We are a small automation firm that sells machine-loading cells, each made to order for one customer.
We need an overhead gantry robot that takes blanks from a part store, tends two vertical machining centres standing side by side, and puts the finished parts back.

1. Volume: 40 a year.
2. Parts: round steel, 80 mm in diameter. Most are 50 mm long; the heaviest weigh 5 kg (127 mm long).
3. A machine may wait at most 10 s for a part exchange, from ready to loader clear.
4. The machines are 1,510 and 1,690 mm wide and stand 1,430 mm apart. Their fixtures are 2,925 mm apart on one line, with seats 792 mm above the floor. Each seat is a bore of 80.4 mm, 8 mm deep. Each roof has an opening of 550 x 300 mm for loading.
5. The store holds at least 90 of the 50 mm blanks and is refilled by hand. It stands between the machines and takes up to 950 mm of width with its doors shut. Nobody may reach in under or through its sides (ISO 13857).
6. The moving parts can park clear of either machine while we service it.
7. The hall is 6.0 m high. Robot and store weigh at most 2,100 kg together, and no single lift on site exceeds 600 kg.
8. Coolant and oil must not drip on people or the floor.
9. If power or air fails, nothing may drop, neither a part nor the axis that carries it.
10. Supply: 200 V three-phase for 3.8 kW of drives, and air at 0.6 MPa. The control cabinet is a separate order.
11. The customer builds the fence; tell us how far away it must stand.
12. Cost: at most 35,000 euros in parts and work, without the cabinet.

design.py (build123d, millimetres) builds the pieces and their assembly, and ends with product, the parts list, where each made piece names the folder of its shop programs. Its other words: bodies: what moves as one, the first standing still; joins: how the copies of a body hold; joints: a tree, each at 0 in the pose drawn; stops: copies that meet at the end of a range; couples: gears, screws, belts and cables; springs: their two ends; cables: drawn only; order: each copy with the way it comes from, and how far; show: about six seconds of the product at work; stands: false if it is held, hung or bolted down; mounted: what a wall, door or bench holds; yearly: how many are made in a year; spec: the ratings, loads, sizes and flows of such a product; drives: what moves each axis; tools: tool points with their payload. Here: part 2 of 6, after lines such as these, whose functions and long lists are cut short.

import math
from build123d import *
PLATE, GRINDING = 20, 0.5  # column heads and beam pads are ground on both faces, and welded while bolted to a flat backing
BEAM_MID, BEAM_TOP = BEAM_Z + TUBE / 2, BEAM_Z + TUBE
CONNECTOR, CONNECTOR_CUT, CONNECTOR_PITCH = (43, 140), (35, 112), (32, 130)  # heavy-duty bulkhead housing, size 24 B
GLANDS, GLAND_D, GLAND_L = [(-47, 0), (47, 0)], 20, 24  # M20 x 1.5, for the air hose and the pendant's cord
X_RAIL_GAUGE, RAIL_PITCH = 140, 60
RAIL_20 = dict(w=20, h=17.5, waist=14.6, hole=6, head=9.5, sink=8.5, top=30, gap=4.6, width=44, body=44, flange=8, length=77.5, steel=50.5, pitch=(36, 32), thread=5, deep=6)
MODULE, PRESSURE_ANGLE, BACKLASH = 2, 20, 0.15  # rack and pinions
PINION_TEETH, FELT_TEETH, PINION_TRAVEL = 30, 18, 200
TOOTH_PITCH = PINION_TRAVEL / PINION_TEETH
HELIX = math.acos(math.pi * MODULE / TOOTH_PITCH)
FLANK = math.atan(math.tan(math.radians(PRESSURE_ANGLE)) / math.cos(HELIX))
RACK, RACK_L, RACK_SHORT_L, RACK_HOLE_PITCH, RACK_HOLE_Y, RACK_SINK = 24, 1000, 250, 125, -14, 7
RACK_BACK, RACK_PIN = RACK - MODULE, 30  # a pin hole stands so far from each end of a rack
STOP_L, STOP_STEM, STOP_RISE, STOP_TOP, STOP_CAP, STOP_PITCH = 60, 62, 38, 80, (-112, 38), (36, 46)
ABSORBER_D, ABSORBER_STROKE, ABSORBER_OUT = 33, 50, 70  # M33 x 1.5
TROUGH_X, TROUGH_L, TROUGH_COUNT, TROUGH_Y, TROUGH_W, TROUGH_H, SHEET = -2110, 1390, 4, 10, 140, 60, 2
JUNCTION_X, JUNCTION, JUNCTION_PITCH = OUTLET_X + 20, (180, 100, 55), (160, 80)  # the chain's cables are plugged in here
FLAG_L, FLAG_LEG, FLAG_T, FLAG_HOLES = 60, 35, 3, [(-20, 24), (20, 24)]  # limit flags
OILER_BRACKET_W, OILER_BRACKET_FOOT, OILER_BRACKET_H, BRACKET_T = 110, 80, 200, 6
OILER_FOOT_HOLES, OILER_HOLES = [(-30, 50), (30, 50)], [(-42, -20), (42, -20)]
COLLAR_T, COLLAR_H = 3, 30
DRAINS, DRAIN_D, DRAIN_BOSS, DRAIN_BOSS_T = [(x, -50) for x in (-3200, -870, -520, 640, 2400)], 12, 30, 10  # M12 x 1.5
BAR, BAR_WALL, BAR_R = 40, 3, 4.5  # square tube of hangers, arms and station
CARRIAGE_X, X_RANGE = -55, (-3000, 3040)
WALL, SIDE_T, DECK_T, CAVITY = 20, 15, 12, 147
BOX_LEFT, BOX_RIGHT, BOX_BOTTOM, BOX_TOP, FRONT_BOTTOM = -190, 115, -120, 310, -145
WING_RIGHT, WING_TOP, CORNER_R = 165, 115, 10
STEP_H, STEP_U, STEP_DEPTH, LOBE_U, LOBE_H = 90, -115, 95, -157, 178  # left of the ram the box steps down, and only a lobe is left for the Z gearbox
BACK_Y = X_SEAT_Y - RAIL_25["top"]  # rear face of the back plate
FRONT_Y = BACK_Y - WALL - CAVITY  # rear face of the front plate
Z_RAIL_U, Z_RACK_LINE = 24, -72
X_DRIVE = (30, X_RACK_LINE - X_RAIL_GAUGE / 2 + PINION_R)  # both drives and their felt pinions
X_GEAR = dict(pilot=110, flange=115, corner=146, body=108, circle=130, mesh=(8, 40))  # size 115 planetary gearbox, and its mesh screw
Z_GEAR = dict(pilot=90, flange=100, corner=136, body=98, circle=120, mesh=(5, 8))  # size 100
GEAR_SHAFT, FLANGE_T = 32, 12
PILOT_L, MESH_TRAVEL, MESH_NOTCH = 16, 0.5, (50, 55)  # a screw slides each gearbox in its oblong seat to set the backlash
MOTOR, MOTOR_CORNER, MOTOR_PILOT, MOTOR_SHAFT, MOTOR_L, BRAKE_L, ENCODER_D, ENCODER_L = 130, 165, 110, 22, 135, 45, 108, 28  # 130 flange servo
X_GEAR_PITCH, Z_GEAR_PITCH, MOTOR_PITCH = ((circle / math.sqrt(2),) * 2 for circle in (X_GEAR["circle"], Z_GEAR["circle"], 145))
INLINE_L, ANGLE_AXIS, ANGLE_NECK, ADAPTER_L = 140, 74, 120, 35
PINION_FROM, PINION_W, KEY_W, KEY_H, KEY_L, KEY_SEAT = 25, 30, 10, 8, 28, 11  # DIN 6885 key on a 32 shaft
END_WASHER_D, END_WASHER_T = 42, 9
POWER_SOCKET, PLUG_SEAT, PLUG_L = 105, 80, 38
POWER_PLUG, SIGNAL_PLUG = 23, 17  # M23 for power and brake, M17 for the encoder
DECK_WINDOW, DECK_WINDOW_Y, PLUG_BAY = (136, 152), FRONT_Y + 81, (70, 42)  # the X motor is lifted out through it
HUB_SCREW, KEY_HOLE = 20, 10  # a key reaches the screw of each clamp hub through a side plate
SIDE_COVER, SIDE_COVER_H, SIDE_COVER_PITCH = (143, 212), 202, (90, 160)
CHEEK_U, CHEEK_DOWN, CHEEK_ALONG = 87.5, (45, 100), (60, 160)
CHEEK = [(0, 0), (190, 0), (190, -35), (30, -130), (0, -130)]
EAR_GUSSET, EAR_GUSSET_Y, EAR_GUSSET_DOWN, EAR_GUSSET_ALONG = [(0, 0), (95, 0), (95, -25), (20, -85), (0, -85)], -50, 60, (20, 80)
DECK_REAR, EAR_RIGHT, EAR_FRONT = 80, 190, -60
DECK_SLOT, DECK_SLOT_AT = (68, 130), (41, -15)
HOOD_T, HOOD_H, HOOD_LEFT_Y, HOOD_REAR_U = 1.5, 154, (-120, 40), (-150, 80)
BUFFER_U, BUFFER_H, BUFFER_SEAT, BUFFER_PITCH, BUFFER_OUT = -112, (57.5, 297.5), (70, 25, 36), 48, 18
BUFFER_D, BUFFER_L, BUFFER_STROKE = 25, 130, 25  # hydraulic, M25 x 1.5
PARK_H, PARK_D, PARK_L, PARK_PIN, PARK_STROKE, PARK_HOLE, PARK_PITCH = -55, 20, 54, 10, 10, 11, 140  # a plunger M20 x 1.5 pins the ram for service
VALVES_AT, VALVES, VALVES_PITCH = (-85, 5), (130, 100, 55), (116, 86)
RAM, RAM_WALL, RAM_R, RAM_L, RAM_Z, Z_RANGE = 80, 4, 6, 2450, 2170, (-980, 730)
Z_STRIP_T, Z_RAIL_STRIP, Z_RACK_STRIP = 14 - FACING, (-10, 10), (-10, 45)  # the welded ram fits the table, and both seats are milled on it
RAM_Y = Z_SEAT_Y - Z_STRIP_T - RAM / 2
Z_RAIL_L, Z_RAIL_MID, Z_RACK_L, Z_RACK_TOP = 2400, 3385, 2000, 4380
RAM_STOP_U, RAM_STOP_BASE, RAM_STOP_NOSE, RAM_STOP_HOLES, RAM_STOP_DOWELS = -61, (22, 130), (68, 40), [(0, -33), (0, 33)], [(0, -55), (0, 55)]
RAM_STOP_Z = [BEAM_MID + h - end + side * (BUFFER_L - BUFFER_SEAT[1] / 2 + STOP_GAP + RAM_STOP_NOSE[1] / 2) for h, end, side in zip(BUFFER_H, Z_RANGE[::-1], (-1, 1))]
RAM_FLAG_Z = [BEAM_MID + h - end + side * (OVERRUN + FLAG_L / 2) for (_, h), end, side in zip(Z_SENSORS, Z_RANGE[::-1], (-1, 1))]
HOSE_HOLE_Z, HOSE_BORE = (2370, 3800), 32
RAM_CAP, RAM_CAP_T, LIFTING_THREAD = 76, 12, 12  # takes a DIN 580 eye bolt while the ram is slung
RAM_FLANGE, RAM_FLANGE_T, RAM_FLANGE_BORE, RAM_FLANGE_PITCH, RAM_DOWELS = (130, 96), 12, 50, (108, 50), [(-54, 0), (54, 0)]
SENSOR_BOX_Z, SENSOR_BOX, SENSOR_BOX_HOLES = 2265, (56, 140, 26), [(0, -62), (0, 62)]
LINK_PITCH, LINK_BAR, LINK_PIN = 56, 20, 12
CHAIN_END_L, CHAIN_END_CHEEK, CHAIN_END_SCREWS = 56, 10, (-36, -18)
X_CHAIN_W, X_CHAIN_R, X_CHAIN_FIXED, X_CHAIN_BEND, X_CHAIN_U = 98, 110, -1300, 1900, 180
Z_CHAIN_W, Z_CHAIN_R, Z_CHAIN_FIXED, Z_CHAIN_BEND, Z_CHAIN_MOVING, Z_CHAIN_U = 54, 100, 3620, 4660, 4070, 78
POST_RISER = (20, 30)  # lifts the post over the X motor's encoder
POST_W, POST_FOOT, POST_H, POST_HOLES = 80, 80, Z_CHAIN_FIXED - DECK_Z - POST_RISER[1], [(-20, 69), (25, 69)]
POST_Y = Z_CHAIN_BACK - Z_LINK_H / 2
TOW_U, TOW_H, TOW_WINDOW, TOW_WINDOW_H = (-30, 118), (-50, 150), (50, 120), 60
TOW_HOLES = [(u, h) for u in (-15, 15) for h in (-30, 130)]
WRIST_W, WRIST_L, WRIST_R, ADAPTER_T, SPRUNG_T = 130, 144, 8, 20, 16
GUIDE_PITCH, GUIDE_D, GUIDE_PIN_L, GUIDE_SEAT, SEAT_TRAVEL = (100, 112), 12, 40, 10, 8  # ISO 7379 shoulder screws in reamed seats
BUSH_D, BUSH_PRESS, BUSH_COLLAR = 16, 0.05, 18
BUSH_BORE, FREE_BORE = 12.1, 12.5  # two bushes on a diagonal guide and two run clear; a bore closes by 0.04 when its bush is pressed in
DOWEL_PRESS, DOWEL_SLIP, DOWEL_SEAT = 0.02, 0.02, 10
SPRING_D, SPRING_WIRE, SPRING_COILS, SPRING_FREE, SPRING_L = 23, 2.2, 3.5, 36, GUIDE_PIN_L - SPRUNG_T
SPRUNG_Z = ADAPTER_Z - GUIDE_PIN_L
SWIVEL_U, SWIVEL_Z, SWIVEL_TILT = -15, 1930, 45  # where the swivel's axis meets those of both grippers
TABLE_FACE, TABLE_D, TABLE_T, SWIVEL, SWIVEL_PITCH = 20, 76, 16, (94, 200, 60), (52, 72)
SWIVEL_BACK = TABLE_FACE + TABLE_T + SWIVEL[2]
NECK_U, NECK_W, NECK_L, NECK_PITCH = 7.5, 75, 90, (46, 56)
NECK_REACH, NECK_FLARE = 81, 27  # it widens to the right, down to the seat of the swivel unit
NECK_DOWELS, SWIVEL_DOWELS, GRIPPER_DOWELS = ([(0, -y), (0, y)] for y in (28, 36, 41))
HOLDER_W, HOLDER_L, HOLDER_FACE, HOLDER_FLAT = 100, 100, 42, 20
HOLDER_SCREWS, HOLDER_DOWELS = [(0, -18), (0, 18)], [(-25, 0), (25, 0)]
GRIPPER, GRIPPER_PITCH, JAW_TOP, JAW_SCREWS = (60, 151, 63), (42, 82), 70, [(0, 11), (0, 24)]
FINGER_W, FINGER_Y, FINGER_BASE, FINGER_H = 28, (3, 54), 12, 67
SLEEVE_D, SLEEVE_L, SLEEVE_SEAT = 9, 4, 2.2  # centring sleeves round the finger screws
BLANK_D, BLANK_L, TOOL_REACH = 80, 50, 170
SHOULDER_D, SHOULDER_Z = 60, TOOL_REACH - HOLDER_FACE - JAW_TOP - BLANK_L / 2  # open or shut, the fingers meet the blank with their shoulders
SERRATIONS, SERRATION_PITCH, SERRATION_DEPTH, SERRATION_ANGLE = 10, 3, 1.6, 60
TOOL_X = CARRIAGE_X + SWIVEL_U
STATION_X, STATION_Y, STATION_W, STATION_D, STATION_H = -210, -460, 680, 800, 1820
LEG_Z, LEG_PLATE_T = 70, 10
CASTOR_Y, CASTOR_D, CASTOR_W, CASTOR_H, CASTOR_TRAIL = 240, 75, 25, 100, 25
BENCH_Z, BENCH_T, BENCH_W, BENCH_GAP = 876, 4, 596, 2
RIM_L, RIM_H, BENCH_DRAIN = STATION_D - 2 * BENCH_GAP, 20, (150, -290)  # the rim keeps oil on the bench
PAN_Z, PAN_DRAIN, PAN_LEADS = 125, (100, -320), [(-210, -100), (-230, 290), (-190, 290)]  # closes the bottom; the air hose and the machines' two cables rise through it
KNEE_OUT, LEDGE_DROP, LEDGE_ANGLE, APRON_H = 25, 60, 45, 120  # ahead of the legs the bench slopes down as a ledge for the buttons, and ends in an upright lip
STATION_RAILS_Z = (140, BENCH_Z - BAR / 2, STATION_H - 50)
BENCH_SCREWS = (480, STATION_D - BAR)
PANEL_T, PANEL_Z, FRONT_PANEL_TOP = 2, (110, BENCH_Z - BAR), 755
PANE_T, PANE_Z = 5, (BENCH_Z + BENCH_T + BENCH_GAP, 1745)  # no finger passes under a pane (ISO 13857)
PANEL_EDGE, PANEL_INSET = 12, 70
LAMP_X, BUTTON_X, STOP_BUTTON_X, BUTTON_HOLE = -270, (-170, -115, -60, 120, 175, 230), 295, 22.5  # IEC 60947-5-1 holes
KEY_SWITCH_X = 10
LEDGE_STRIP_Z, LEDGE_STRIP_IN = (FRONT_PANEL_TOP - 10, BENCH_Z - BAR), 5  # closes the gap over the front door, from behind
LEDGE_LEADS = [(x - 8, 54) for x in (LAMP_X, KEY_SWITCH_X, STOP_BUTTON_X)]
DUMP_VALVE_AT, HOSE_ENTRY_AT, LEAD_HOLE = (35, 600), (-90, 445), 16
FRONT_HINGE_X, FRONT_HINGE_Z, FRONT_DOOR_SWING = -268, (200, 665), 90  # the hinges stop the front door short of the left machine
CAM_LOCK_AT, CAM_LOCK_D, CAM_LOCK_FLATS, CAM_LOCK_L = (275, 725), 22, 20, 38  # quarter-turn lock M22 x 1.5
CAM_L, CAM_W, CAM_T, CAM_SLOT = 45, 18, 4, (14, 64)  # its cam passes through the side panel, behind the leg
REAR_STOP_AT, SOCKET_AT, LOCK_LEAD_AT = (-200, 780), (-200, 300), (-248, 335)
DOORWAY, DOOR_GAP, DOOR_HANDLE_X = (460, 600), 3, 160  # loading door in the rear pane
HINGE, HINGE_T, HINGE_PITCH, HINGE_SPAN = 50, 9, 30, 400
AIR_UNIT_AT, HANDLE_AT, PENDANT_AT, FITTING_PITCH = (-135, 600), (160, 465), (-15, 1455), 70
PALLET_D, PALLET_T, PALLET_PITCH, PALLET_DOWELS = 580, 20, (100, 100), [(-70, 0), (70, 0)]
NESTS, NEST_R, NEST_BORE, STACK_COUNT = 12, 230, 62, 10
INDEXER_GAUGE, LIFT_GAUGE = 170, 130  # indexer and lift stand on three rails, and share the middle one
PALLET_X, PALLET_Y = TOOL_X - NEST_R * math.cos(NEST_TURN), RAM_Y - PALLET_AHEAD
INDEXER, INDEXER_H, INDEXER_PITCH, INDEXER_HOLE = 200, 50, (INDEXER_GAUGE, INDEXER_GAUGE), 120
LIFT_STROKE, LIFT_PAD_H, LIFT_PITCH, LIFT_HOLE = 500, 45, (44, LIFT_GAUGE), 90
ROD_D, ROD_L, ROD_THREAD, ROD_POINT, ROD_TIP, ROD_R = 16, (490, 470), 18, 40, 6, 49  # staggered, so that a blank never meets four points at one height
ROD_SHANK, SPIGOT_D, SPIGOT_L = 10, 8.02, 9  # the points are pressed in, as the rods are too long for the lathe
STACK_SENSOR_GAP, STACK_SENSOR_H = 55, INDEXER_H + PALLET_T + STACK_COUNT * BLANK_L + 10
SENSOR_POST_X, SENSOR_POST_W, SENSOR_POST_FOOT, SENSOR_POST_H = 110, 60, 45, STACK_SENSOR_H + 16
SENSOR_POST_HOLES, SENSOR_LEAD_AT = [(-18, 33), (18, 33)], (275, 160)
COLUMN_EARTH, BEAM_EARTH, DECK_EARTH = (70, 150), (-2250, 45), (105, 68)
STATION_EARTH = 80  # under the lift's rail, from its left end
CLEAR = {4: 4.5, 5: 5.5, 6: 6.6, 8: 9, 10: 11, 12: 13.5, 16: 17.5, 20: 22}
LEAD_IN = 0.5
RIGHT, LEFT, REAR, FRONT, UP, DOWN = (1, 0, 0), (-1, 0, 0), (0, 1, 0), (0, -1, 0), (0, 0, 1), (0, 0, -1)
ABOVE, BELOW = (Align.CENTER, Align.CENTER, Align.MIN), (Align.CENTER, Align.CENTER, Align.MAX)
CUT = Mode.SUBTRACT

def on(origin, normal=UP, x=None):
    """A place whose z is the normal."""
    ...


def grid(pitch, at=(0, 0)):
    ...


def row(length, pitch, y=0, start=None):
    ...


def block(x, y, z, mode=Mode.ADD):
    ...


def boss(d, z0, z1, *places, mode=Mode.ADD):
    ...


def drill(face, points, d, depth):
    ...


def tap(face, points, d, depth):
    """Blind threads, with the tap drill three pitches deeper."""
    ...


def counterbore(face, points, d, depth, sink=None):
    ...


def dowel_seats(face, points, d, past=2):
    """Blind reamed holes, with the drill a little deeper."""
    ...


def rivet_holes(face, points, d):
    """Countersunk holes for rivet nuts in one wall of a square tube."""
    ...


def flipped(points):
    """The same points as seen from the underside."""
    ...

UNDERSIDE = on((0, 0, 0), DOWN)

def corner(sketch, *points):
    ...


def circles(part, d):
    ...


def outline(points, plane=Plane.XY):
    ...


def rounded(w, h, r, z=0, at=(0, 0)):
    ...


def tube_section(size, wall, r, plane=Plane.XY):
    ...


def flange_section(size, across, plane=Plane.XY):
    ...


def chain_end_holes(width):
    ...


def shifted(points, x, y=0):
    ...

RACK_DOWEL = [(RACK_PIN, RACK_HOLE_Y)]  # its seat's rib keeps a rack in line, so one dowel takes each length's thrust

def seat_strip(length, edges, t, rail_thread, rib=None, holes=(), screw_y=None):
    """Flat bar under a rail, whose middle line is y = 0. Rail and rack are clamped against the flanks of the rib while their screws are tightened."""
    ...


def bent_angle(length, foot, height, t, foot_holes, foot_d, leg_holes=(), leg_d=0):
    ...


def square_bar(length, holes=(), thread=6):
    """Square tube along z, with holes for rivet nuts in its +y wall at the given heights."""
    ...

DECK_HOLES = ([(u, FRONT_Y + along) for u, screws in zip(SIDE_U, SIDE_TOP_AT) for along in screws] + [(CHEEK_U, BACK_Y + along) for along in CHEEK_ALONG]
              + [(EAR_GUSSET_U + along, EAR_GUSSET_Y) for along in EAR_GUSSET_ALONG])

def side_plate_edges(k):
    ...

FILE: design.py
def make_side_plate():
    with BuildPart() as plate:  # on the right
        block((0, CAVITY), (BOX_BOTTOM, BOX_TOP), (-SIDE_T / 2, SIDE_T / 2))
        side_plate_edges(1)
        drill(SIDE_T / 2, grid(SIDE_COVER_PITCH, (CAVITY / 2, SIDE_COVER_H)), 5, SIDE_T)
        drill(SIDE_T / 2, [(CAVITY - ANGLE_AXIS, round(X_DRIVE[1]) + ANGLE_NECK - HUB_SCREW)], KEY_HOLE, SIDE_T)
    return plate.part


def make_side_cover():
    with BuildPart() as cover:  # closes the key hole
        extrude(rounded(*SIDE_COVER, 4), HOOD_T)
        drill(HOOD_T, grid(SIDE_COVER_PITCH), CLEAR[5], HOOD_T)
    return cover.part


def make_deck_cheek():
    with BuildPart() as cheek:
        extrude(outline(CHEEK), SIDE_T / 2, both=True)
        tap(on((0, 0, 0), LEFT), [(-down, 0) for down in CHEEK_DOWN], 6, 15)
        tap(on((0, 0, 0), REAR), [(x, 0) for x in CHEEK_ALONG], 6, 15)
        drill(SIDE_T / 2, [(EAR_GUSSET_Y - BACK_Y, -EAR_GUSSET_DOWN)], CLEAR[6], SIDE_T)
    return cheek.part


def make_ear_gusset():
    with BuildPart() as gusset:  # under the ear of the deck that tows the chain
        extrude(outline(EAR_GUSSET), SIDE_T / 2, both=True)
        tap(on((0, 0, 0), LEFT), [(-EAR_GUSSET_DOWN, 0)], 6, 15)
        tap(on((0, 0, 0), REAR), [(x, 0) for x in EAR_GUSSET_ALONG], 6, 15)
    return gusset.part


def make_deck():
    with BuildPart() as deck:
        with BuildSketch() as shape:
            Polygon((STEP_U, FRONT_Y - WALL), (BOX_RIGHT, FRONT_Y - WALL), (BOX_RIGHT, EAR_FRONT), (EAR_RIGHT, EAR_FRONT), (EAR_RIGHT, DECK_REAR), (BOX_LEFT, DECK_REAR),
                    (BOX_LEFT, FRONT_Y + STEP_DEPTH), (STEP_U, FRONT_Y + STEP_DEPTH), align=None)
            fillet(corner(shape, (BOX_RIGHT, EAR_FRONT), (EAR_RIGHT, EAR_FRONT), (EAR_RIGHT, DECK_REAR), (BOX_LEFT, DECK_REAR), (STEP_U, FRONT_Y + STEP_DEPTH)), CORNER_R)
            with Locations(DECK_SLOT_AT):
                RectangleRounded(*DECK_SLOT, CORNER_R, mode=CUT)
            with Locations((X_DRIVE[0], DECK_WINDOW_Y)):
                RectangleRounded(*DECK_WINDOW, CORNER_R, mode=CUT)
                with Locations((0, DECK_WINDOW[1] / 2)):
                    RectangleRounded(PLUG_BAY[0], 2 * PLUG_BAY[1], CORNER_R, mode=CUT)
        extrude(amount=DECK_T)
        counterbore(DECK_T, DECK_HOLES, 6, DECK_T)
        drill(DECK_T, [(Z_CHAIN_U + x, POST_Y - y) for x, y in POST_HOLES], 8, DECK_T)
        drill(DECK_T, [DECK_EARTH], 6, DECK_T)
        drill(DECK_T, shifted(chain_end_holes(X_CHAIN_W), X_CHAIN_U, TROUGH_Y) + grid(VALVES_PITCH, VALVES_AT), 5, DECK_T)
        tap(on((BOX_LEFT, 0, DECK_T / 2), LEFT), [(y, 0) for y in HOOD_LEFT_Y], 5, 12)
        tap(on((0, DECK_REAR, DECK_T / 2), REAR), [(u, 0) for u in HOOD_REAR_U], 5, 12)
    return deck.part


def make_motor_hood():
    x = (HOOD_H - DECK_T) / 2  # the screws' line; the foot is the left wall, the leg the rear wall
    return bent_angle(HOOD_H, DECK_REAR - BACK_Y, BOX_RIGHT - BOX_LEFT, HOOD_T, [(x, DECK_REAR + HOOD_T - y) for y in HOOD_LEFT_Y], CLEAR[5],
                      [(x, u - BOX_LEFT + HOOD_T) for u in HOOD_REAR_U], CLEAR[5])


def make_buffer_seat():
    with BuildPart() as seat:
        Box(*BUFFER_SEAT, align=ABOVE)
        drill(BUFFER_SEAT[2], [(-BUFFER_PITCH / 2, 0), (BUFFER_PITCH / 2, 0)], CLEAR[10], BUFFER_SEAT[2])
        drill(on((0, BUFFER_SEAT[1] / 2, BUFFER_OUT), REAR), [(0, 0)], BUFFER_D, BUFFER_SEAT[1])
    return seat.part


def make_chain_post():
    return bent_angle(POST_W, POST_FOOT, POST_H, BRACKET_T, [(-x, y) for x, y in POST_HOLES], CLEAR[8], [(y, POST_H + x) for x, y in chain_end_holes(Z_CHAIN_W)], 5)


def make_post_riser():
    with BuildPart() as riser:
        Box(POST_W, *POST_RISER, align=ABOVE)
        drill(POST_RISER[1], [(x, 0) for x, _ in POST_HOLES], CLEAR[8], POST_RISER[1])
    return riser.part


END_WASHER_SINK = 27  # ISO 10642 M12 head


def make_end_washer():
    with BuildPart() as washer:
        boss(END_WASHER_D, 0, END_WASHER_T)
        chamfer(washer.edges().filter_by(GeomType.CIRCLE), LEAD_IN)
        with Locations((0, 0, END_WASHER_T)):
            CounterSinkHole(CLEAR[12] / 2, END_WASHER_SINK / 2, counter_sink_angle=90)
    return washer.part


# ================================================================ ram
def make_ram():
    front, right, rear = on((0, -RAM / 2, -RAM_Z), FRONT), on((RAM / 2, 0, -RAM_Z), RIGHT), on((0, RAM / 2, BEAM_MID + PARK_H - RAM_Z), REAR)
    with BuildPart() as ram:
        extrude(tube_section(RAM, RAM_WALL, RAM_R), RAM_L)
        drill(right, [(0, z) for z in HOSE_HOLE_Z], HOSE_BORE, RAM_WALL)
        drill(rear, [(0, z) for z in range(*Z_RANGE, PARK_PITCH)], PARK_HOLE, RAM_WALL)
        drill(right, [(RAM / 2 - y, z + x) for z in RAM_FLAG_Z for x, y in FLAG_HOLES], 4, RAM_WALL)
        drill(front, shifted(TOW_HOLES, 0, Z_CHAIN_MOVING) + shifted(SENSOR_BOX_HOLES, 0, SENSOR_BOX_Z), 4, RAM_WALL)
    return ram.part


def make_ram_rail_strip():
    return seat_strip(Z_RAIL_L, Z_RAIL_STRIP, Z_STRIP_T, 5)  # this rail is set parallel to the other


def make_ram_rack_strip():
    start, line = Z_RAIL_MID - Z_RACK_TOP, -Z_RACK_LINE - Z_RAIL_U
    screws = row(Z_RACK_L, RACK_HOLE_PITCH, line + RACK_HOLE_Y, start)
    pins = shifted(RACK_DOWEL, start, line)
    stop_screws, stop_pins = ([(Z_RAIL_MID - z + y, -RAM_STOP_U - Z_RAIL_U) for z in RAM_STOP_Z for _, y in holes] for holes in (RAM_STOP_HOLES, RAM_STOP_DOWELS))
    return seat_strip(Z_RAIL_L, Z_RACK_STRIP, Z_STRIP_T, 5, (RAIL_20["w"] / 2, line - RACK_BACK), [(screws, 6), (pins, 6 - DOWEL_PRESS), (stop_screws, 8), (stop_pins, 8 - DOWEL_PRESS)])


def make_ram_flange():
    with BuildPart() as flange:
        extrude(rounded(*RAM_FLANGE, WRIST_R), RAM_FLANGE_T)
        drill(RAM_FLANGE_T, [(0, 0)], RAM_FLANGE_BORE, RAM_FLANGE_T)
        drill(RAM_FLANGE_T, grid(RAM_FLANGE_PITCH), CLEAR[8], RAM_FLANGE_T)
        drill(RAM_FLANGE_T, RAM_DOWELS, 8, RAM_FLANGE_T)
    return flange.part


def make_ram_cap():
    with BuildPart() as cap:
        extrude(rounded(RAM_CAP, RAM_CAP, 4), RAM_CAP_T)
        Hole(LIFTING_THREAD / 2)
    return cap.part


def make_ram_stop():
    (w, h), (reach, nose) = (v / 2 for v in RAM_STOP_BASE), RAM_STOP_NOSE
    with BuildPart() as stop:
        with BuildSketch() as shape:
            Polygon((-w, -h), (w, -h), (w, -nose / 2), (reach, -nose / 2), (reach, nose / 2), (w, nose / 2), (w, h), (-w, h), align=None)
            fillet(corner(shape, (w, -nose / 2), (w, nose / 2)), CORNER_R)
        extrude(amount=PLATE)
        counterbore(PLATE, RAM_STOP_HOLES, 8, PLATE)
        drill(PLATE, RAM_STOP_DOWELS, 8 + DOWEL_SLIP, PLATE)
    return stop.part


def make_tow_plate():
    with BuildPart() as plate:
        extrude(rounded(TOW_U[1] - TOW_U[0], TOW_H[1] - TOW_H[0], 5, at=(sum(TOW_U) / 2, sum(TOW_H) / 2)), BRACKET_T)
        extrude(rounded(*TOW_WINDOW, 5, at=(Z_CHAIN_U, TOW_WINDOW_H)), BRACKET_T, mode=CUT)
        drill(BRACKET_T, TOW_HOLES, CLEAR[4], BRACKET_T)
        drill(BRACKET_T, [(Z_CHAIN_U + y, x) for x, y in chain_end_holes(Z_CHAIN_W)], 5, BRACKET_T)
    return plate.part


# ================================================================ head
SWIVEL_PLACE = Pos(TOOL_X, RAM_Y, SWIVEL_Z) * Rot(0, SWIVEL_TILT, 0)
NECK_PLACE = Pos(CARRIAGE_X + NECK_U, RAM_Y, SPRUNG_Z)
NECK_FACE = NECK_PLACE.inverse() * SWIVEL_PLACE * on((0, 0, SWIVEL_BACK), DOWN)
HOLDER_FACES = [Rot(0, 0, turn) * Rot(0, 180 - SWIVEL_TILT, 0) * Pos(0, 0, HOLDER_FACE) for turn in (0, 180)]
HOLDER_APEX = -HOLDER_FACE / math.cos(math.radians(SWIVEL_TILT))
HOLDER_BOTTOM = HOLDER_APEX + HOLDER_FLAT / 2
NECK_HOLES = grid(NECK_PITCH, (NECK_U, 0))


def make_wrist_adapter():
    with BuildPart() as adapter:
        extrude(rounded(WRIST_W, WRIST_L, WRIST_R), ADAPTER_T)
        drill(ADAPTER_T, grid(RAM_FLANGE_PITCH), 8, ADAPTER_T)
        dowel_seats(ADAPTER_T, RAM_DOWELS, 8)
        drill(ADAPTER_T, grid(GUIDE_PITCH), 10, ADAPTER_T)
        drill(UNDERSIDE, grid(GUIDE_PITCH), GUIDE_D, GUIDE_SEAT)
        drill(ADAPTER_T, [(0, 0)], 12, ADAPTER_T)
    return adapter.part


def make_sprung_plate():
    with BuildPart() as plate:
        extrude(rounded(WRIST_W, WRIST_L, WRIST_R), SPRUNG_T)
        drill(SPRUNG_T, grid(GUIDE_PITCH), BUSH_D, SPRUNG_T)
        chamfer(circles(plate, BUSH_D)[-4:], LEAD_IN)
        counterbore(SPRUNG_T, NECK_HOLES, 6, SPRUNG_T)
        drill(SPRUNG_T, shifted(NECK_DOWELS, NECK_U), 6 + DOWEL_SLIP, SPRUNG_T)
    return plate.part


BUSH_L = GUIDE_PIN_L - SEAT_TRAVEL


def collar_bush(bore):
    with BuildPart() as bush:  # the collar guides the spring and ends the travel
        boss(BUSH_D + BUSH_PRESS, 0, SPRUNG_T)
        boss(BUSH_COLLAR, SPRUNG_T, BUSH_L)
        chamfer([circles(bush, BUSH_D + BUSH_PRESS)[0], circles(bush, BUSH_COLLAR)[-1]], LEAD_IN)
        drill(BUSH_L, [(0, 0)], bore, BUSH_L)
    return bush.part


def make_guide_bush():
    return collar_bush(BUSH_BORE)


def make_free_bush():
    return collar_bush(FREE_BORE)


def make_seat_spring():
    with BuildPart() as spring:
        boss(SPRING_D, 0, SPRING_L)
        boss(SPRING_D - 2 * SPRING_WIRE, 0, SPRING_L, mode=CUT)
    return spring.part


def make_neck():
    face, slope, w = NECK_FACE.position, math.tan(math.radians(SWIVEL_TILT)), NECK_W / 2
    knee = (w - NECK_REACH) / math.tan(math.radians(NECK_FLARE))
    with BuildPart() as neck:
        extrude(outline([(-w, 0), (w, 0), (NECK_REACH, knee), (NECK_REACH, face.Z - (NECK_REACH - face.X) * slope), (-w, face.Z + (w + face.X) * slope)], Plane.XZ), NECK_L / 2, both=True)
        tap(0, grid(NECK_PITCH), 6, 15)
        tap(NECK_FACE, grid(SWIVEL_PITCH), 6, 13)
        dowel_seats(0, NECK_DOWELS, 6)
        dowel_seats(NECK_FACE, SWIVEL_DOWELS, 6)
    return neck.part


def make_gripper_holder():
    w, flat = HOLDER_W / 2, HOLDER_FLAT / 2
    with BuildPart() as holder:
        extrude(outline([(-w, TABLE_FACE), (w, TABLE_FACE), (w, HOLDER_APEX + w), (flat, HOLDER_BOTTOM), (-flat, HOLDER_BOTTOM), (-w, HOLDER_APEX + w)], Plane.XZ), HOLDER_L / 2, both=True)
        counterbore(on((0, 0, HOLDER_BOTTOM), DOWN), HOLDER_SCREWS, 8, TABLE_FACE - HOLDER_BOTTOM, sink=-HOLDER_BOTTOM - 20)
        dowel_seats(TABLE_FACE, HOLDER_DOWELS, 6)
        for face in HOLDER_FACES:
            tap(face, grid(GRIPPER_PITCH), 6, 12)
            dowel_seats(face, GRIPPER_DOWELS, 6)
    return holder.part


def make_finger():
    r, rise = BLANK_D / 2, SERRATION_DEPTH * math.tan(math.radians(SERRATION_ANGLE))
    with BuildPart() as finger:
        block((-FINGER_W / 2, FINGER_W / 2), FINGER_Y, (0, FINGER_H))
        boss(SHOULDER_D, FINGER_BASE, FINGER_H, mode=CUT)
        boss(BLANK_D, SHOULDER_Z, FINGER_H, mode=CUT)
        with Locations(*[(0, 0, SHOULDER_Z + k * SERRATION_PITCH) for k in range(1, SERRATIONS + 1)]):
            Cone(r + SERRATION_DEPTH, r, rise, align=ABOVE, mode=CUT)
        drill(FINGER_BASE, JAW_SCREWS, CLEAR[6], FINGER_BASE)
        drill(UNDERSIDE, flipped(JAW_SCREWS), SLEEVE_D + DOWEL_SLIP, SLEEVE_SEAT)
    return finger.part


# ================================================================ part station
LEG_X, LEG_Y = (STATION_W - BAR) / 2, (STATION_D - BAR) / 2
PANEL_SCREW_Z = (PANEL_Z[0] + PANEL_INSET + BAR, FRONT_PANEL_TOP - PANEL_INSET)
PANE_SCREW_Z = (PANE_Z[0] + PANEL_INSET, sum(PANE_Z) / 2, PANE_Z[1] - PANEL_INSET)
BENCH_KNEE, LEDGE_OUT = -STATION_D / 2 - KNEE_OUT, LEDGE_DROP / math.tan(math.radians(LEDGE_ANGLE))
LEDGE = Pos(0, -LEDGE_OUT / 2, LEDGE_DROP / 2) * Rot(-LEDGE_ANGLE, 0, 0) * on((0, 0, 0), DOWN, LEFT)
SIDE_PANEL_Z = (STATION_RAILS_Z[0] + BAR / 2 + 1, PANEL_Z[1] - 1)
CAM_DEPTH = PANEL_T + BAR + 0.1
CAM_BACK = on((0, 0, -CAM_DEPTH - CAM_T), DOWN)
INDEXER_AT, LIFT_AT = shifted([(PALLET_X, PALLET_Y), (TOOL_X, RAM_Y)], -STATION_X, -STATION_Y)
UNIT_RAILS_Y = (INDEXER_AT[1] - INDEXER_GAUGE / 2, INDEXER_AT[1] + INDEXER_GAUGE / 2, LIFT_AT[1] + LIFT_GAUGE / 2)
UNIT_HOLES = grid(INDEXER_PITCH, INDEXER_AT) + grid(LIFT_PITCH, LIFT_AT)
SENSOR_POST_SCREWS = shifted([(SENSOR_POST_X + y, x) for x, y in SENSOR_POST_HOLES], *LIFT_AT)
DUMP_VALVE_HOLES, DUMP_VALVE_PORTS = [(0, side * FITTING_PITCH / 2) for side in (-1, 1)], [(0, 0), (0, 70)]


def pair(at):
    return [(at[0] + side * FITTING_PITCH / 2, at[1]) for side in (-1, 1)]


def leg_nuts(panel_sides):
    return [on((x * BAR / 2, y * BAR / 2, z - LEG_Z), (x, y, 0)) for sides, heights in ((panel_sides, PANEL_SCREW_Z), ((FRONT, RIGHT), PANE_SCREW_Z)) for x, y, _ in sides for z in heights]


LEG_NUTS = [leg_nuts(sides) for sides in ([LEFT], [RIGHT, REAR], [FRONT, RIGHT], [FRONT, RIGHT])]  # the right legs carry their side panel on the inside


def station_leg(nuts):
    with BuildPart() as leg:
        extrude(tube_section(BAR, BAR_WALL, BAR_R), STATION_H - LEG_Z)
        for place in nuts:
            rivet_holes(place, [(0, 0)], 5)
    return leg.part


def make_front_right_leg():
    return station_leg(LEG_NUTS[0])


def make_rear_right_leg():
    return station_leg(LEG_NUTS[1])


def make_station_leg():
    return station_leg(LEG_NUTS[2])


def make_cross_rail():
    return square_bar(STATION_W - 2 * BAR)


def make_bench_rail():
    return square_bar(STATION_W - 2 * BAR, [STATION_W / 2 - BAR + side * BENCH_SCREWS[0] / 2 for side in (-1, 1)])


def unit_rail(k):
    return square_bar(STATION_W - 2 * BAR, [STATION_W / 2 - BAR + x for x, y in UNIT_HOLES if y == UNIT_RAILS_Y[k]])


def make_pallet_rail():
    return unit_rail(0)


def make_middle_rail():
    return unit_rail(1)


EARTH_SEAT = on((0, -BAR / 2, STATION_EARTH), FRONT, DOWN)


def make_lift_rail():
    with BuildPart() as rail:
        add(unit_rail(2))
        rivet_holes(EARTH_SEAT, [(0, 0)], 6)
    return rail.part


def make_side_rail():
    return square_bar(STATION_D - 2 * BAR)


def make_castor_rail():
    return square_bar(STATION_D - 2 * BAR, [STATION_D / 2 - BAR + side * CASTOR_Y for side in (-1, 1)], 10)


def make_station_pan():
    x, y = LEG_X - BAR / 2, LEG_Y - BAR / 2
    with BuildPart() as pan:  # the lowest rails are its rim
        block((-x, x), (-y, y), (0, SHEET))
        drill(SHEET, PAN_LEADS, LEAD_HOLE, SHEET)
        drill(SHEET, [PAN_DRAIN], CLEAR[DRAIN_D], SHEET)
    return pan.part


def make_pan_collar():
    with BuildPart() as collar:
        boss(LEAD_HOLE + 4, 0, COLLAR_H)
        Hole(LEAD_HOLE / 2)
    return collar.part


def make_ledge_strip():
    x = LEG_X - BAR / 2
    with BuildPart() as strip:  # y is the height above its lower edge
        block((-x, x), (0, LEDGE_STRIP_Z[1] - LEDGE_STRIP_Z[0]), (0, PANEL_T))
        drill(PANEL_T, LEDGE_LEADS, LEAD_HOLE, PANEL_T)
    return strip.part


def make_leg_plate():
    with BuildPart() as plate:
        extrude(rounded(BAR, BAR, BAR_R), LEG_PLATE_T)
        drill(LEG_PLATE_T, [(0, 0)], 12, LEG_PLATE_T)
    return plate.part


APRON_OUTSIDE = [(0, 0), (-LEDGE_OUT, LEDGE_DROP), (-LEDGE_OUT, APRON_H)]
APRON_SETBACK = BENCH_T * math.tan(math.radians(LEDGE_ANGLE / 2))
APRON_INSIDE = [(APRON_SETBACK, BENCH_T), (BENCH_T - LEDGE_OUT, LEDGE_DROP + APRON_SETBACK), (BENCH_T - LEDGE_OUT, APRON_H)]
APRON_BACK = KNEE_OUT - BENCH_GAP


def make_bench():
    top = on((0, -BENCH_KNEE, 0), DOWN, LEFT)
    with BuildPart() as bench:  # drawn upside down: y runs back from the head of the ledge
        with BuildSketch(Plane.YZ) as shape:
            Polygon((APRON_BACK, 0), (APRON_BACK, BENCH_T), *APRON_INSIDE, *APRON_OUTSIDE[::-1], align=None)
            fillet(corner(shape, *APRON_INSIDE[:2]), BENCH_T)
            fillet(corner(shape, *APRON_OUTSIDE[:2]), 2 * BENCH_T)
        extrude(amount=STATION_W / 2, both=True)
        block((-BENCH_W / 2, BENCH_W / 2), (APRON_BACK, APRON_BACK + STATION_D), (0, BENCH_T))
        drill(top, grid(BENCH_SCREWS) + UNIT_HOLES + SENSOR_POST_SCREWS, CLEAR[6], BENCH_T)
        for at, d in ((INDEXER_AT, INDEXER_HOLE), (LIFT_AT, LIFT_HOLE), (LOCK_LEAD_AT, LEAD_HOLE), (SENSOR_LEAD_AT, LEAD_HOLE), (BENCH_DRAIN, CLEAR[DRAIN_D])):
            drill(top, [at], d, BENCH_T)
        drill(LEDGE, [(x, 0) for x in (LAMP_X, *BUTTON_X, KEY_SWITCH_X, STOP_BUTTON_X)], BUTTON_HOLE, BENCH_T)
    return bench.part


def make_table_rim():
    with BuildPart() as rim:  # two such halves of bent strip stand on the bench
        extrude(rounded(BENCH_W, RIM_L, CORNER_R), RIM_H)
        extrude(rounded(BENCH_W - 2 * SHEET, RIM_L - 2 * SHEET, CORNER_R - SHEET), RIM_H, mode=CUT)
        split(bisect_by=Plane.YZ)
    return rim.part


def make_ledge_end():
    with BuildPart() as end:
        with BuildSketch() as shape:
            Polygon((APRON_BACK, BENCH_T), (APRON_BACK, APRON_H), *APRON_INSIDE[::-1], align=None)
            fillet(corner(shape, *APRON_INSIDE[:2]), BENCH_T)
        extrude(amount=BENCH_T)
    return end.part


def make_sensor_post():
    return bent_angle(SENSOR_POST_W, SENSOR_POST_FOOT, SENSOR_POST_H, BRACKET_T, SENSOR_POST_HOLES, 6, [(0, STACK_SENSOR_H)], CLEAR[12])


def panel(leg, span, t, screws, holes=(), bores=()):
    with BuildPart() as sheet:  # y is the height above its lower edge
        extrude(rounded(2 * (leg + PANEL_EDGE), span[1] - span[0], 4, at=(0, (span[1] - span[0]) / 2)), t)
        drill(t, shifted([(side * leg, z) for side in (-1, 1) for z in screws] + list(holes), 0, -span[0]), CLEAR[5], t)
        for at, d in bores:
            drill(t, shifted([at], 0, -span[0]), d, t)
    return sheet.part


def leaf_holes(side):
    return [(side * HINGE_PITCH / 2, y) for y in (-HINGE_PITCH / 2, HINGE_PITCH / 2)]


STILE_HOLES, FRONT_DOOR_HOLES = ([p for z in FRONT_HINGE_Z for p in shifted(leaf_holes(side), FRONT_HINGE_X, z)] for side in (-1, 1))
STILE_SCREWS = [(-LEG_X, z) for z in PANEL_SCREW_Z]


def front_sheet(left, right, holes):
    with BuildPart() as sheet:  # y is the height above the floor
        extrude(rounded(right - left, FRONT_PANEL_TOP - PANEL_Z[0], 4, at=((left + right) / 2, (FRONT_PANEL_TOP + PANEL_Z[0]) / 2)), PANEL_T)
        drill(PANEL_T, holes, CLEAR[5], PANEL_T)
    return sheet.part


def make_hinge_stile():
    return front_sheet(-LEG_X - PANEL_EDGE, FRONT_HINGE_X - DOOR_GAP / 2, STILE_HOLES + STILE_SCREWS)


def lock_section(play=0, at=(0, 0)):
    with BuildSketch(mode=Mode.PRIVATE) as shape, Locations(at):
        Circle((CAM_LOCK_D + play) / 2)
        Rectangle(CAM_LOCK_FLATS + play, 2 * CAM_LOCK_D, mode=Mode.INTERSECT)
    return shape.sketch


def make_front_door():
    with BuildPart() as door:
        add(front_sheet(FRONT_HINGE_X + DOOR_GAP / 2, LEG_X + PANEL_EDGE, FRONT_DOOR_HOLES + pair(AIR_UNIT_AT) + pair(HANDLE_AT) + shifted(DUMP_VALVE_HOLES, *DUMP_VALVE_AT)))
        drill(PANEL_T, [HOSE_ENTRY_AT, *shifted(DUMP_VALVE_PORTS, *DUMP_VALVE_AT)], LEAD_HOLE, PANEL_T)
        extrude(lock_section(0.5, CAM_LOCK_AT), PANEL_T, mode=CUT)
    return door.part


def make_rear_panel():
    return panel(LEG_X, PANEL_Z, PANEL_T, PANEL_SCREW_Z, bores=[(REAR_STOP_AT, BUTTON_HOLE)])

def make_side_panel():
    slot = STATION_D / 2 - BAR - CAM_T / 2, CAM_LOCK_AT[1] + CAM_W - CAM_SLOT[1] / 2 - SIDE_PANEL_Z[0]
    with BuildPart() as sheet:  # set back behind the right legs, between the rails; x runs to the front
        add(panel(LEG_Y, SIDE_PANEL_Z, PANEL_T, PANEL_SCREW_Z))
        extrude(rounded(*CAM_SLOT, 2, at=slot), PANEL_T, mode=CUT)
    return sheet.part


def make_socket_panel():
    at = SOCKET_AT[0], SOCKET_AT[1] - PANEL_Z[0]
    with BuildPart() as sheet:
        add(panel(LEG_Y, PANEL_Z, PANEL_T, PANEL_SCREW_Z))
        extrude(rounded(*CONNECTOR_CUT, 3, at=at), PANEL_T, mode=CUT)
        drill(PANEL_T, grid(CONNECTOR_PITCH, at), CLEAR[4], PANEL_T)
    return sheet.part


def make_front_pane():
    return panel(LEG_X, PANE_Z, PANE_T, PANE_SCREW_Z, pair(PENDANT_AT))


DOOR_Z, HINGE_X, LATCH_X = sum(PANE_Z) / 2, (DOOR_GAP - DOORWAY[0]) / 2, DOORWAY[0] / 2
HINGES_AT = [(HINGE_X, side * HINGE_SPAN / 2) for side in (-1, 1)]
DOOR_SWITCH_HOLES, ACTUATOR_HOLES = ([(x, y) for y in (-30, 30)] for x in (18, -18))
DOORWAY_HOLES, DOOR_HOLES = ([p for at in HINGES_AT for p in shifted(leaf_holes(side), *at)] for side in (-1, 1))
DOOR_HANDLE_HOLES = [(DOOR_HANDLE_X, y) for y, _ in pair((0, 0))]


def make_rear_pane():
    with BuildPart() as pane:
        add(panel(LEG_X, PANE_Z, PANE_T, PANE_SCREW_Z, shifted(DOORWAY_HOLES + shifted(DOOR_SWITCH_HOLES, LATCH_X), 0, DOOR_Z)))
        extrude(rounded(*DOORWAY, CORNER_R + DOOR_GAP, at=(0, DOOR_Z - PANE_Z[0])), PANE_T, mode=CUT)
    return pane.part


def make_door():
    with BuildPart() as door:
        extrude(rounded(DOORWAY[0] - 2 * DOOR_GAP, DOORWAY[1] - 2 * DOOR_GAP, CORNER_R), PANE_T)
        drill(PANE_T, DOOR_HOLES + DOOR_HANDLE_HOLES + shifted(ACTUATOR_HOLES, LATCH_X), CLEAR[5], PANE_T)
    return door.part


def make_side_pane():
    return panel(LEG_Y, PANE_Z, PANE_T, PANE_SCREW_Z)


NEST_PLACES = [Rot(0, 0, 360 * k / NESTS) * Pos(NEST_R, 0) for k in range(NESTS)]
ROD_SPOTS = [(-ROD_R, 0), (ROD_R, 0), (0, -ROD_R), (0, ROD_R)]


def make_pallet():
    with BuildPart() as pallet:
        boss(PALLET_D, 0, PALLET_T)
        boss(NEST_BORE, 0, PALLET_T, *NEST_PLACES, mode=CUT)
        drill(PALLET_T, grid(PALLET_PITCH), CLEAR[8], PALLET_T)
        drill(PALLET_T, PALLET_DOWELS, 8 - DOWEL_PRESS, PALLET_T)
        for nest in NEST_PLACES:
            counterbore(nest * UNDERSIDE, ROD_SPOTS, 8, PALLET_T)
    return pallet.part


def nest_rod(length):
    with BuildPart() as rod:
        boss(ROD_D, 0, length)
        tap(UNDERSIDE, [(0, 0)], 8, ROD_THREAD)
        dowel_seats(length, [(0, 0)], 8, past=0.5)
    return rod.part


def make_guide_rod():
    return nest_rod(ROD_L[0])


def make_short_guide_rod():
    return nest_rod(ROD_L[1])


def make_rod_point():
    with BuildPart() as tip:
        with BuildSketch(Plane.XZ):
            with BuildLine():
                edge = Polyline((ROD_TIP / 2, ROD_SHANK + ROD_POINT), (0, ROD_SHANK + ROD_POINT), (0, 0), (ROD_D / 2, 0), (ROD_D / 2, ROD_SHANK))
                TangentArc(edge @ 1, edge @ 0, tangent=(0, 1))
            make_face()
        revolve()
        boss(SPIGOT_D, -SPIGOT_L, 0)
        chamfer(circles(tip, SPIGOT_D)[0], LEAD_IN)
    return tip.part


# ================================================================ bought: guides and gearing
def rail_section(size, play=0):
    w, n, h = size["w"] / 2 + play, size["waist"] / 2 + play, size["h"]
    half = [(w, -play), (w, h * 0.45), (n, h * 0.58), (n, h * 0.68), (w, h * 0.8), (w, h * 0.95 + play), (w - h * 0.05, h + play)]
    return outline(half + [(-y, z) for y, z in half[::-1]], Plane.YZ)


def make_rail(size, length):
    with BuildPart() as rail:
        extrude(rail_section(size), length / 2, both=True)
        chamfer(rail.faces().filter_by(Axis.X).edges(), LEAD_IN)
        drill(size["h"], row(length, RAIL_PITCH), size["hole"], size["h"])
        drill(size["h"], row(length, RAIL_PITCH), size["head"], size["sink"])
    return rail.part


def oil_port(size):
    return on((size["length"] / 2, 0, size["top"] - 6), RIGHT)


def make_guide_block(size):
    with BuildPart() as guide:
        with Locations((0, 0, size["top"])):
            Box(size["steel"], size["body"], size["top"] - size["gap"], align=BELOW)
            Box(size["steel"], size["width"], size["flange"], align=BELOW)
        with Locations((0, 0, size["gap"])):  # end caps with their wipers
            Box(size["length"], size["body"] - 1.5, size["top"] - size["gap"] - 1.5, align=ABOVE)
        extrude(rail_section(size, 0.05), size["length"], both=True, mode=CUT)
        drill(size["top"], grid(size["pitch"]), size["thread"], size["deep"])
        drill(oil_port(size), [(0, 0)], 6, 6)
    return guide.part


def make_rack(length):
    """Pitch line along +x, teeth toward +y, seat on z = 0."""
    skew, profile = RACK * math.tan(HELIX), []
    for k in range(-2, math.ceil(length / TOOTH_PITCH) + 3):
        for side, y in ((-1, MODULE), (-1, -1.25 * MODULE), (1, -1.25 * MODULE), (1, MODULE)):
            profile.append((k * TOOTH_PITCH - skew / 2 + side * (TOOTH_PITCH / 4 + y * math.tan(FLANK)), y))
    with BuildPart() as rack:
        extrude(outline([*profile, (profile[-1][0], -RACK_BACK), (profile[0][0], -RACK_BACK)]), math.hypot(RACK, skew), dir=(skew, 0, RACK))
        block((0, length), (-2 * RACK, RACK), (-RACK, 2 * RACK), Mode.INTERSECT)
        drill(RACK, row(length, RACK_HOLE_PITCH, RACK_HOLE_Y, 0), 7, RACK)
        drill(RACK, row(length, RACK_HOLE_PITCH, RACK_HOLE_Y, 0), 11, RACK_SINK)
        drill(RACK, [(x, RACK_HOLE_Y) for x in (RACK_PIN, length - RACK_PIN)], 5.7, RACK)
        drill(RACK, RACK_DOWEL, 6 - DOWEL_PRESS, RACK)  # reamed together with the seat once the rack is set
    return rack.part


def helical_gear(teeth, z0, width):
    """Right-hand involute teeth; one of them would point along +x at z = 0."""
    r = teeth * TOOTH_PITCH / math.tau
    base, root, tip, twist = r * math.cos(FLANK), r - 1.25 * MODULE, r + MODULE, math.tan(HELIX) / r

    def point(k, side, radius):
        roll = math.acos(min(base / radius, 1))
        half = (TOOTH_PITCH / 2 - BACKLASH) / (2 * r) + math.tan(FLANK) - FLANK - math.tan(roll) + roll
        angle = k * math.tau / teeth + z0 * twist + side * half
        return radius * math.cos(angle), radius * math.sin(angle), z0

    with BuildLine(mode=Mode.PRIVATE) as rim:
        for k in range(teeth):
            Polyline(point(k - 1, 1, base), point(k - 1, 1, root), point(k, -1, root), point(k, -1, base))
            ThreePointArc(point(k, -1, base), point(k, -1, r), point(k, -1, tip))
            Line(point(k, -1, tip), point(k, 1, tip))
            ThreePointArc(point(k, 1, tip), point(k, 1, r), point(k, 1, base))
    return Solid.extrude_linear_with_rotation(Face(rim.wire()), (0, 0, z0), (0, 0, width), math.degrees(width * twist))


PINION_END = -PINION_FROM - PINION_W
FELT_FROM, FELT_W = 8, 24


def make_pinion():
    with BuildPart() as pinion:
        add(helical_gear(PINION_TEETH, PINION_END, PINION_W))
        boss(GEAR_SHAFT, PINION_END, 0, mode=CUT)
        block((0, KEY_SEAT + KEY_H + 0.3), (-KEY_W / 2, KEY_W / 2), (PINION_END, 0), CUT)
    return pinion.part


def make_key():
    with BuildPart() as key:
        block((KEY_SEAT, KEY_SEAT + KEY_H), (-KEY_W / 2, KEY_W / 2), (PINION_END + 0.2, PINION_END + 0.2 + KEY_L))
    return key.part


def make_felt_pinion():
    with BuildPart() as felt:
        add(helical_gear(FELT_TEETH, -FELT_FROM - FELT_W, FELT_W))
        boss(12.1, -FELT_FROM - FELT_W, 0, mode=CUT)
    return felt.part


def make_felt_axle():
    end = -FELT_FROM - FELT_W - 0.1
    with BuildPart() as axle:
        boss(10, 0, 16)
        with BuildSketch():
            RegularPolygon(17 / 2, 6, major_radius=False)
        extrude(amount=0.1 - FELT_FROM)
        boss(12, end, 0)
        boss(18, end - 2, end)
        boss(4, -FELT_FROM - FELT_W / 2, 16, mode=CUT)  # oil way
    return axle.part


ANGLE_INPUT = on((0, ANGLE_NECK, ANGLE_AXIS), REAR, DOWN)  # the motor's face on each gearbox
INLINE_INPUT = Pos(0, 0, INLINE_L)


def gearbox_housing(size, pitch, body_l, inlet, neck, hole, room):
    with BuildPart() as housing:
        boss(size["pilot"] - 0.03, -PILOT_L, 0)
        extrude(flange_section(size["flange"], size["corner"]), FLANGE_T)
        boss(size["body"], FLANGE_T, body_l)
        boss(76, -neck, -ADAPTER_L, inlet)
        extrude(flange_section(MOTOR, MOTOR_CORNER, Plane(inlet)), -ADAPTER_L)
        drill(FLANGE_T, grid(pitch), hole, FLANGE_T)
        drill(inlet, grid(MOTOR_PITCH), 8, 16)
        drill(inlet, [(0, 0)], MOTOR_PILOT, 6)
        drill(inlet, [(0, 0)], 40.1, 85)
        boss(KEY_HOLE, -MOTOR / 2, MOTOR / 2, on((inlet * Pos(0, 0, -HUB_SCREW)).position, RIGHT), mode=CUT)
        boss(40.1, -PILOT_L, room[0], mode=CUT)
        boss(90, *room, mode=CUT)
    return housing.part


def make_angle_gearbox():
    return gearbox_housing(X_GEAR, X_GEAR_PITCH, 130, ANGLE_INPUT, ANGLE_NECK, CLEAR[8], (24.9, 115))


def make_inline_gearbox():
    return gearbox_housing(Z_GEAR, Z_GEAR_PITCH, INLINE_L - ADAPTER_L, INLINE_INPUT, 2 * ADAPTER_L, 8, (24.9, 75))


def make_planet_carrier():
    with BuildPart() as carrier:
        boss(GEAR_SHAFT, PINION_END + LEAD_IN, -PINION_FROM)
        chamfer(circles(carrier, GEAR_SHAFT)[0], LEAD_IN)
        boss(44, -PINION_FROM, -PILOT_L - 0.1)
        boss(40, -PINION_FROM, 25)
        boss(86, 25, 33)
        with PolarLocations(26, 3):
            boss(34, 33, 42)
        boss(86, 42, 45)
        boss(20, 42, 45, mode=CUT)
        block((KEY_SEAT, GEAR_SHAFT), (-KEY_W / 2, KEY_W / 2), (PINION_END, PINION_END + 0.2 + KEY_L), CUT)
        boss(12, PINION_END, PINION_END + 28, mode=CUT)
    return carrier.part


def gearbox_input(wheel, z0, z1):
    with BuildPart() as hub:  # the clamp hub for the motor's shaft, with the first wheel
        boss(40, -60, -10)
        boss(16, z0, -60)
        boss(wheel, z0, z1)
        boss(MOTOR_SHAFT, -52, 0, mode=CUT)
        block((0, 20), (-0.75, 0.75), (-40, 0), CUT)
    return hub.part


def make_angle_input():
    return gearbox_input(57, -106, -92)


def make_inline_input():
    return gearbox_input(17, 34 - INLINE_L, 46 - INLINE_L)


def motor_section(z):
    with BuildSketch(Plane.XY.offset(z), mode=Mode.PRIVATE) as shape:
        Rectangle(MOTOR, MOTOR)
        with Locations(*grid((MOTOR - 6, MOTOR - 6))):  # room for the flange's screws and their key
            RectangleRounded(40, 40, 9, mode=CUT)
    return shape.sketch


def socket_at(z):
    return on((PLUG_SEAT, 0, z), RIGHT)


def make_motor_housing():
    with BuildPart() as housing:
        boss(MOTOR_PILOT - 0.03, -5, 0)
        extrude(flange_section(MOTOR, MOTOR_CORNER), FLANGE_T)
        extrude(motor_section(FLANGE_T), MOTOR_L - FLANGE_T)
        boss(POWER_PLUG, -20, 0, socket_at(POWER_SOCKET))
        drill(FLANGE_T, grid(MOTOR_PITCH), CLEAR[8], FLANGE_T)
        boss(25.06, -5, MOTOR_L, mode=CUT)
        boss(116, 22, MOTOR_L - 17, mode=CUT)
    return housing.part


def make_motor_stator():
    with BuildPart() as stator:
        boss(116, 38, MOTOR_L - 33)
        boss(104, 25, MOTOR_L - 20)
        boss(65, 0, MOTOR_L, mode=CUT)
    return stator.part


def make_motor_rotor():
    with BuildPart() as rotor:
        boss(MOTOR_SHAFT, -50, -5)
        chamfer(circles(rotor, MOTOR_SHAFT)[0], LEAD_IN)
        boss(25, -5, MOTOR_L + BRAKE_L + 8)
        boss(32, 22.1, MOTOR_L - 17.1)
        boss(64, 38, MOTOR_L - 33)  # magnets
        boss(90, MOTOR_L + 4, MOTOR_L + 10)  # brake disc
        boss(50, MOTOR_L + BRAKE_L + 8, MOTOR_L + BRAKE_L + 10)  # code disc
    return rotor.part


def make_motor_brake():
    with BuildPart() as brake:
        extrude(motor_section(0), BRAKE_L)
        boss(27, 0, BRAKE_L, mode=CUT)
        boss(94, 3.8, 10.2, mode=CUT)
    return brake.part


def make_motor_encoder():
    with BuildPart() as cap:
        boss(ENCODER_D, 0, ENCODER_L)
        chamfer(circles(cap, ENCODER_D)[-1], 1)
        boss(SIGNAL_PLUG, -35, 0, socket_at(ENCODER_L / 2))
        boss(70, 0, ENCODER_L - 12, mode=CUT)
    return cap.part


def make_motor_plug(thread):
    with BuildPart() as plug:
        boss(thread + 4, -10, 24)
        boss(thread - 4, 24, PLUG_L)
        boss(thread, -10, 0, mode=CUT)
    return plug.part


# ================================================================ bought: chains, stops, sensors and services
def make_energy_chain(width, height, inside, radius, run):
    """The bend about the origin, and the towed run that leaves it toward -x at z = radius."""
    length = math.pi * radius + run
    count, cheek, bar = round(length / LINK_PITCH), (width - inside[1]) / 2, (height - inside[0] - 1) / 2

    def along(s):
        angle = min(s / radius, math.pi)
        return Vector(radius * math.sin(angle) - max(s - length + run, 0), -radius * math.cos(angle))

    pins = [along(length * k / count) for k in range(count + 1)]
    links = [Location((a + b) / 2, math.degrees(math.atan2((b - a).Y, (b - a).X))) for a, b in zip(pins, pins[1:])]
    with BuildPart() as chain:
        with BuildSketch(Plane.XZ.offset(-width / 2), Plane.XZ.offset(width / 2 - cheek)):
            with Locations(*links):
                RectangleRounded(length / count + 0.3 * height, height, 0.4 * height)
            with Locations(*pins[1:-1]):
                Circle(LINK_PIN / 2, mode=CUT)
        extrude(amount=cheek)
        with BuildSketch(Plane.XZ):
            with Locations(*[link * Pos(0, side * (inside[0] + bar) / 2) for link in links for side in (-1, 1)]):
                Rectangle(LINK_BAR, bar)
        extrude(amount=(width - cheek) / 2, both=True)
        boss(8, -2, 6, *[on((-run, side * width / 2, radius), (0, side, 0)) for side in (-1, 1)])
    return chain.part


def make_chain_end(width, height, inside):
    """The chain leaves toward +x from its pivot at the origin."""
    w, h = width / 2, height / 2
    with BuildPart() as end:
        block((10 - CHAIN_END_L, 10), (-w - CHAIN_END_CHEEK, w + CHAIN_END_CHEEK), (-h, h))
        block((-10, 10), (-w, w), (-h, h), CUT)
        block((-CHAIN_END_L, 0), (-inside[1] / 2, inside[1] / 2), (-inside[0] / 2, inside[0] / 2), CUT)
        with Locations((10 - CHAIN_END_L, 0, 0)), GridLocations(0, 10, 1, inside[1] // 10):  # comb for the cable ties
            Box(16, 4, height, mode=CUT)
        boss(8, -w - 6, w + 6, on((0, 0, 0), REAR), mode=CUT)
        drill(h, chain_end_holes(width), CLEAR[5], height)
    return end.part


def make_absorber():
    tip = -STOP_L - ABSORBER_OUT
    with BuildPart() as absorber:  # z = 0 is the stop's outer face; the rod is one with the body
        boss(ABSORBER_D, tip + 15 + ABSORBER_STROKE, 50)
        boss(10, tip, -STOP_L)
        boss(25, tip, tip + 15)
    return absorber.part


def make_absorber_reservoir():
    with BuildPart() as reservoir:
        boss(50, 50, 195)
        fillet(reservoir.edges().filter_by(GeomType.CIRCLE), 8)
    return reservoir.part


BUFFER_BODY = BUFFER_L - BUFFER_STROKE - 10


def make_buffer():
    with BuildPart() as buffer:  # the rod is one with the body
        boss(BUFFER_D, 0, BUFFER_BODY)
        boss(8, BUFFER_BODY, BUFFER_L)
        boss(20, BUFFER_BODY + BUFFER_STROKE, BUFFER_L)
    return buffer.part


def make_parking_plunger():
    with BuildPart() as body:
        extrude(hexagon(22), 12)
        boss(PARK_D, -PARK_L, 0)
        boss(PARK_PIN + 0.06, -PARK_L, 12, mode=CUT)
        boss(14, -20 - PARK_STROKE, -10, mode=CUT)
    return body.part


def make_parking_pin():
    with BuildPart() as pin:  # drawn back, in its rest position
        boss(PARK_PIN, -PARK_L, 45)
        chamfer(circles(pin, PARK_PIN)[0], 1)
        boss(13.8, -20, -10)
        boss(30, 12 + PARK_STROKE, 45)
        fillet(circles(pin, 30)[-1], 5)
    return pin.part


SENSOR_L = 65


def make_proximity_switch():
    with BuildPart() as switch:  # its face is z = 0
        boss(12, -SENSOR_L, -1)
        boss(10.5, -1, 0)
    return switch.part


def make_grommet(hole, wall):
    with BuildPart() as grommet:
        boss(hole, -wall, 0)
        boss(hole + 8, 0, 2)
        boss(hole + 3, -wall - 2, -wall)
        boss(hole - 4, -wall - 2, 2, mode=CUT)
    return grommet.part


def make_lubricator():
    with BuildPart() as pump:  # its back is z = 0, y is up
        extrude(rounded(104, 100, 6, at=(0, 10)), 8)
        block((-58, 58), (0, 60), (8, 110))
        drill(8, OILER_HOLES, CLEAR[6], 8)
    return pump.part


def make_lubricator_tank():
    with BuildPart() as tank:
        boss(116, 60, 230, on((0, 0, 62), REAR))
        fillet(tank.edges().filter_by(GeomType.CIRCLE).sort_by(Axis.Y)[-1], 14)
        boss(108, 64, 216, on((0, 0, 62), REAR), mode=CUT)
    return tank.part


def make_lubricator_motor():
    with BuildPart() as motor:
        boss(62, -55, 0, on((0, 0, 62), REAR))
    return motor.part


def make_service_connector():
    with BuildPart() as connector:
        extrude(rounded(*CONNECTOR, 4), 5)
        extrude(rounded(CONNECTOR[0], 120, 6, z=5), 100)
        boss(50, 105, 140)  # M40 gland for the cabinet's cables
        drill(5, grid(CONNECTOR_PITCH), CLEAR[4], 5)
    return connector.part


def make_gland(bore):
    with BuildPart() as gland:
        extrude(hexagon(24), 8)
        boss(GLAND_D, -8, GLAND_L)
        chamfer(circles(gland, GLAND_D)[-1], 2)
        Hole(bore / 2)
    return gland.part


def make_junction_box():
    with BuildPart() as box:
        extrude(rounded(*JUNCTION[:2], 6), JUNCTION[2])
        counterbore(JUNCTION[2], grid(JUNCTION_PITCH), 5, JUNCTION[2])
    return box.part


def make_drain_cock():
    with BuildPart() as cock:
        extrude(hexagon(17), 18)
        boss(DRAIN_D, -9, 0)
        boss(9, 18, 30)
        block((8, 13), (-10, 10), (6, 12))
        Hole(3)
    return cock.part


VALVE_PORTS = [on((x, -VALVES[1] / 2, z), FRONT) for x in (0, 20, 40) for z in (20, 38)]
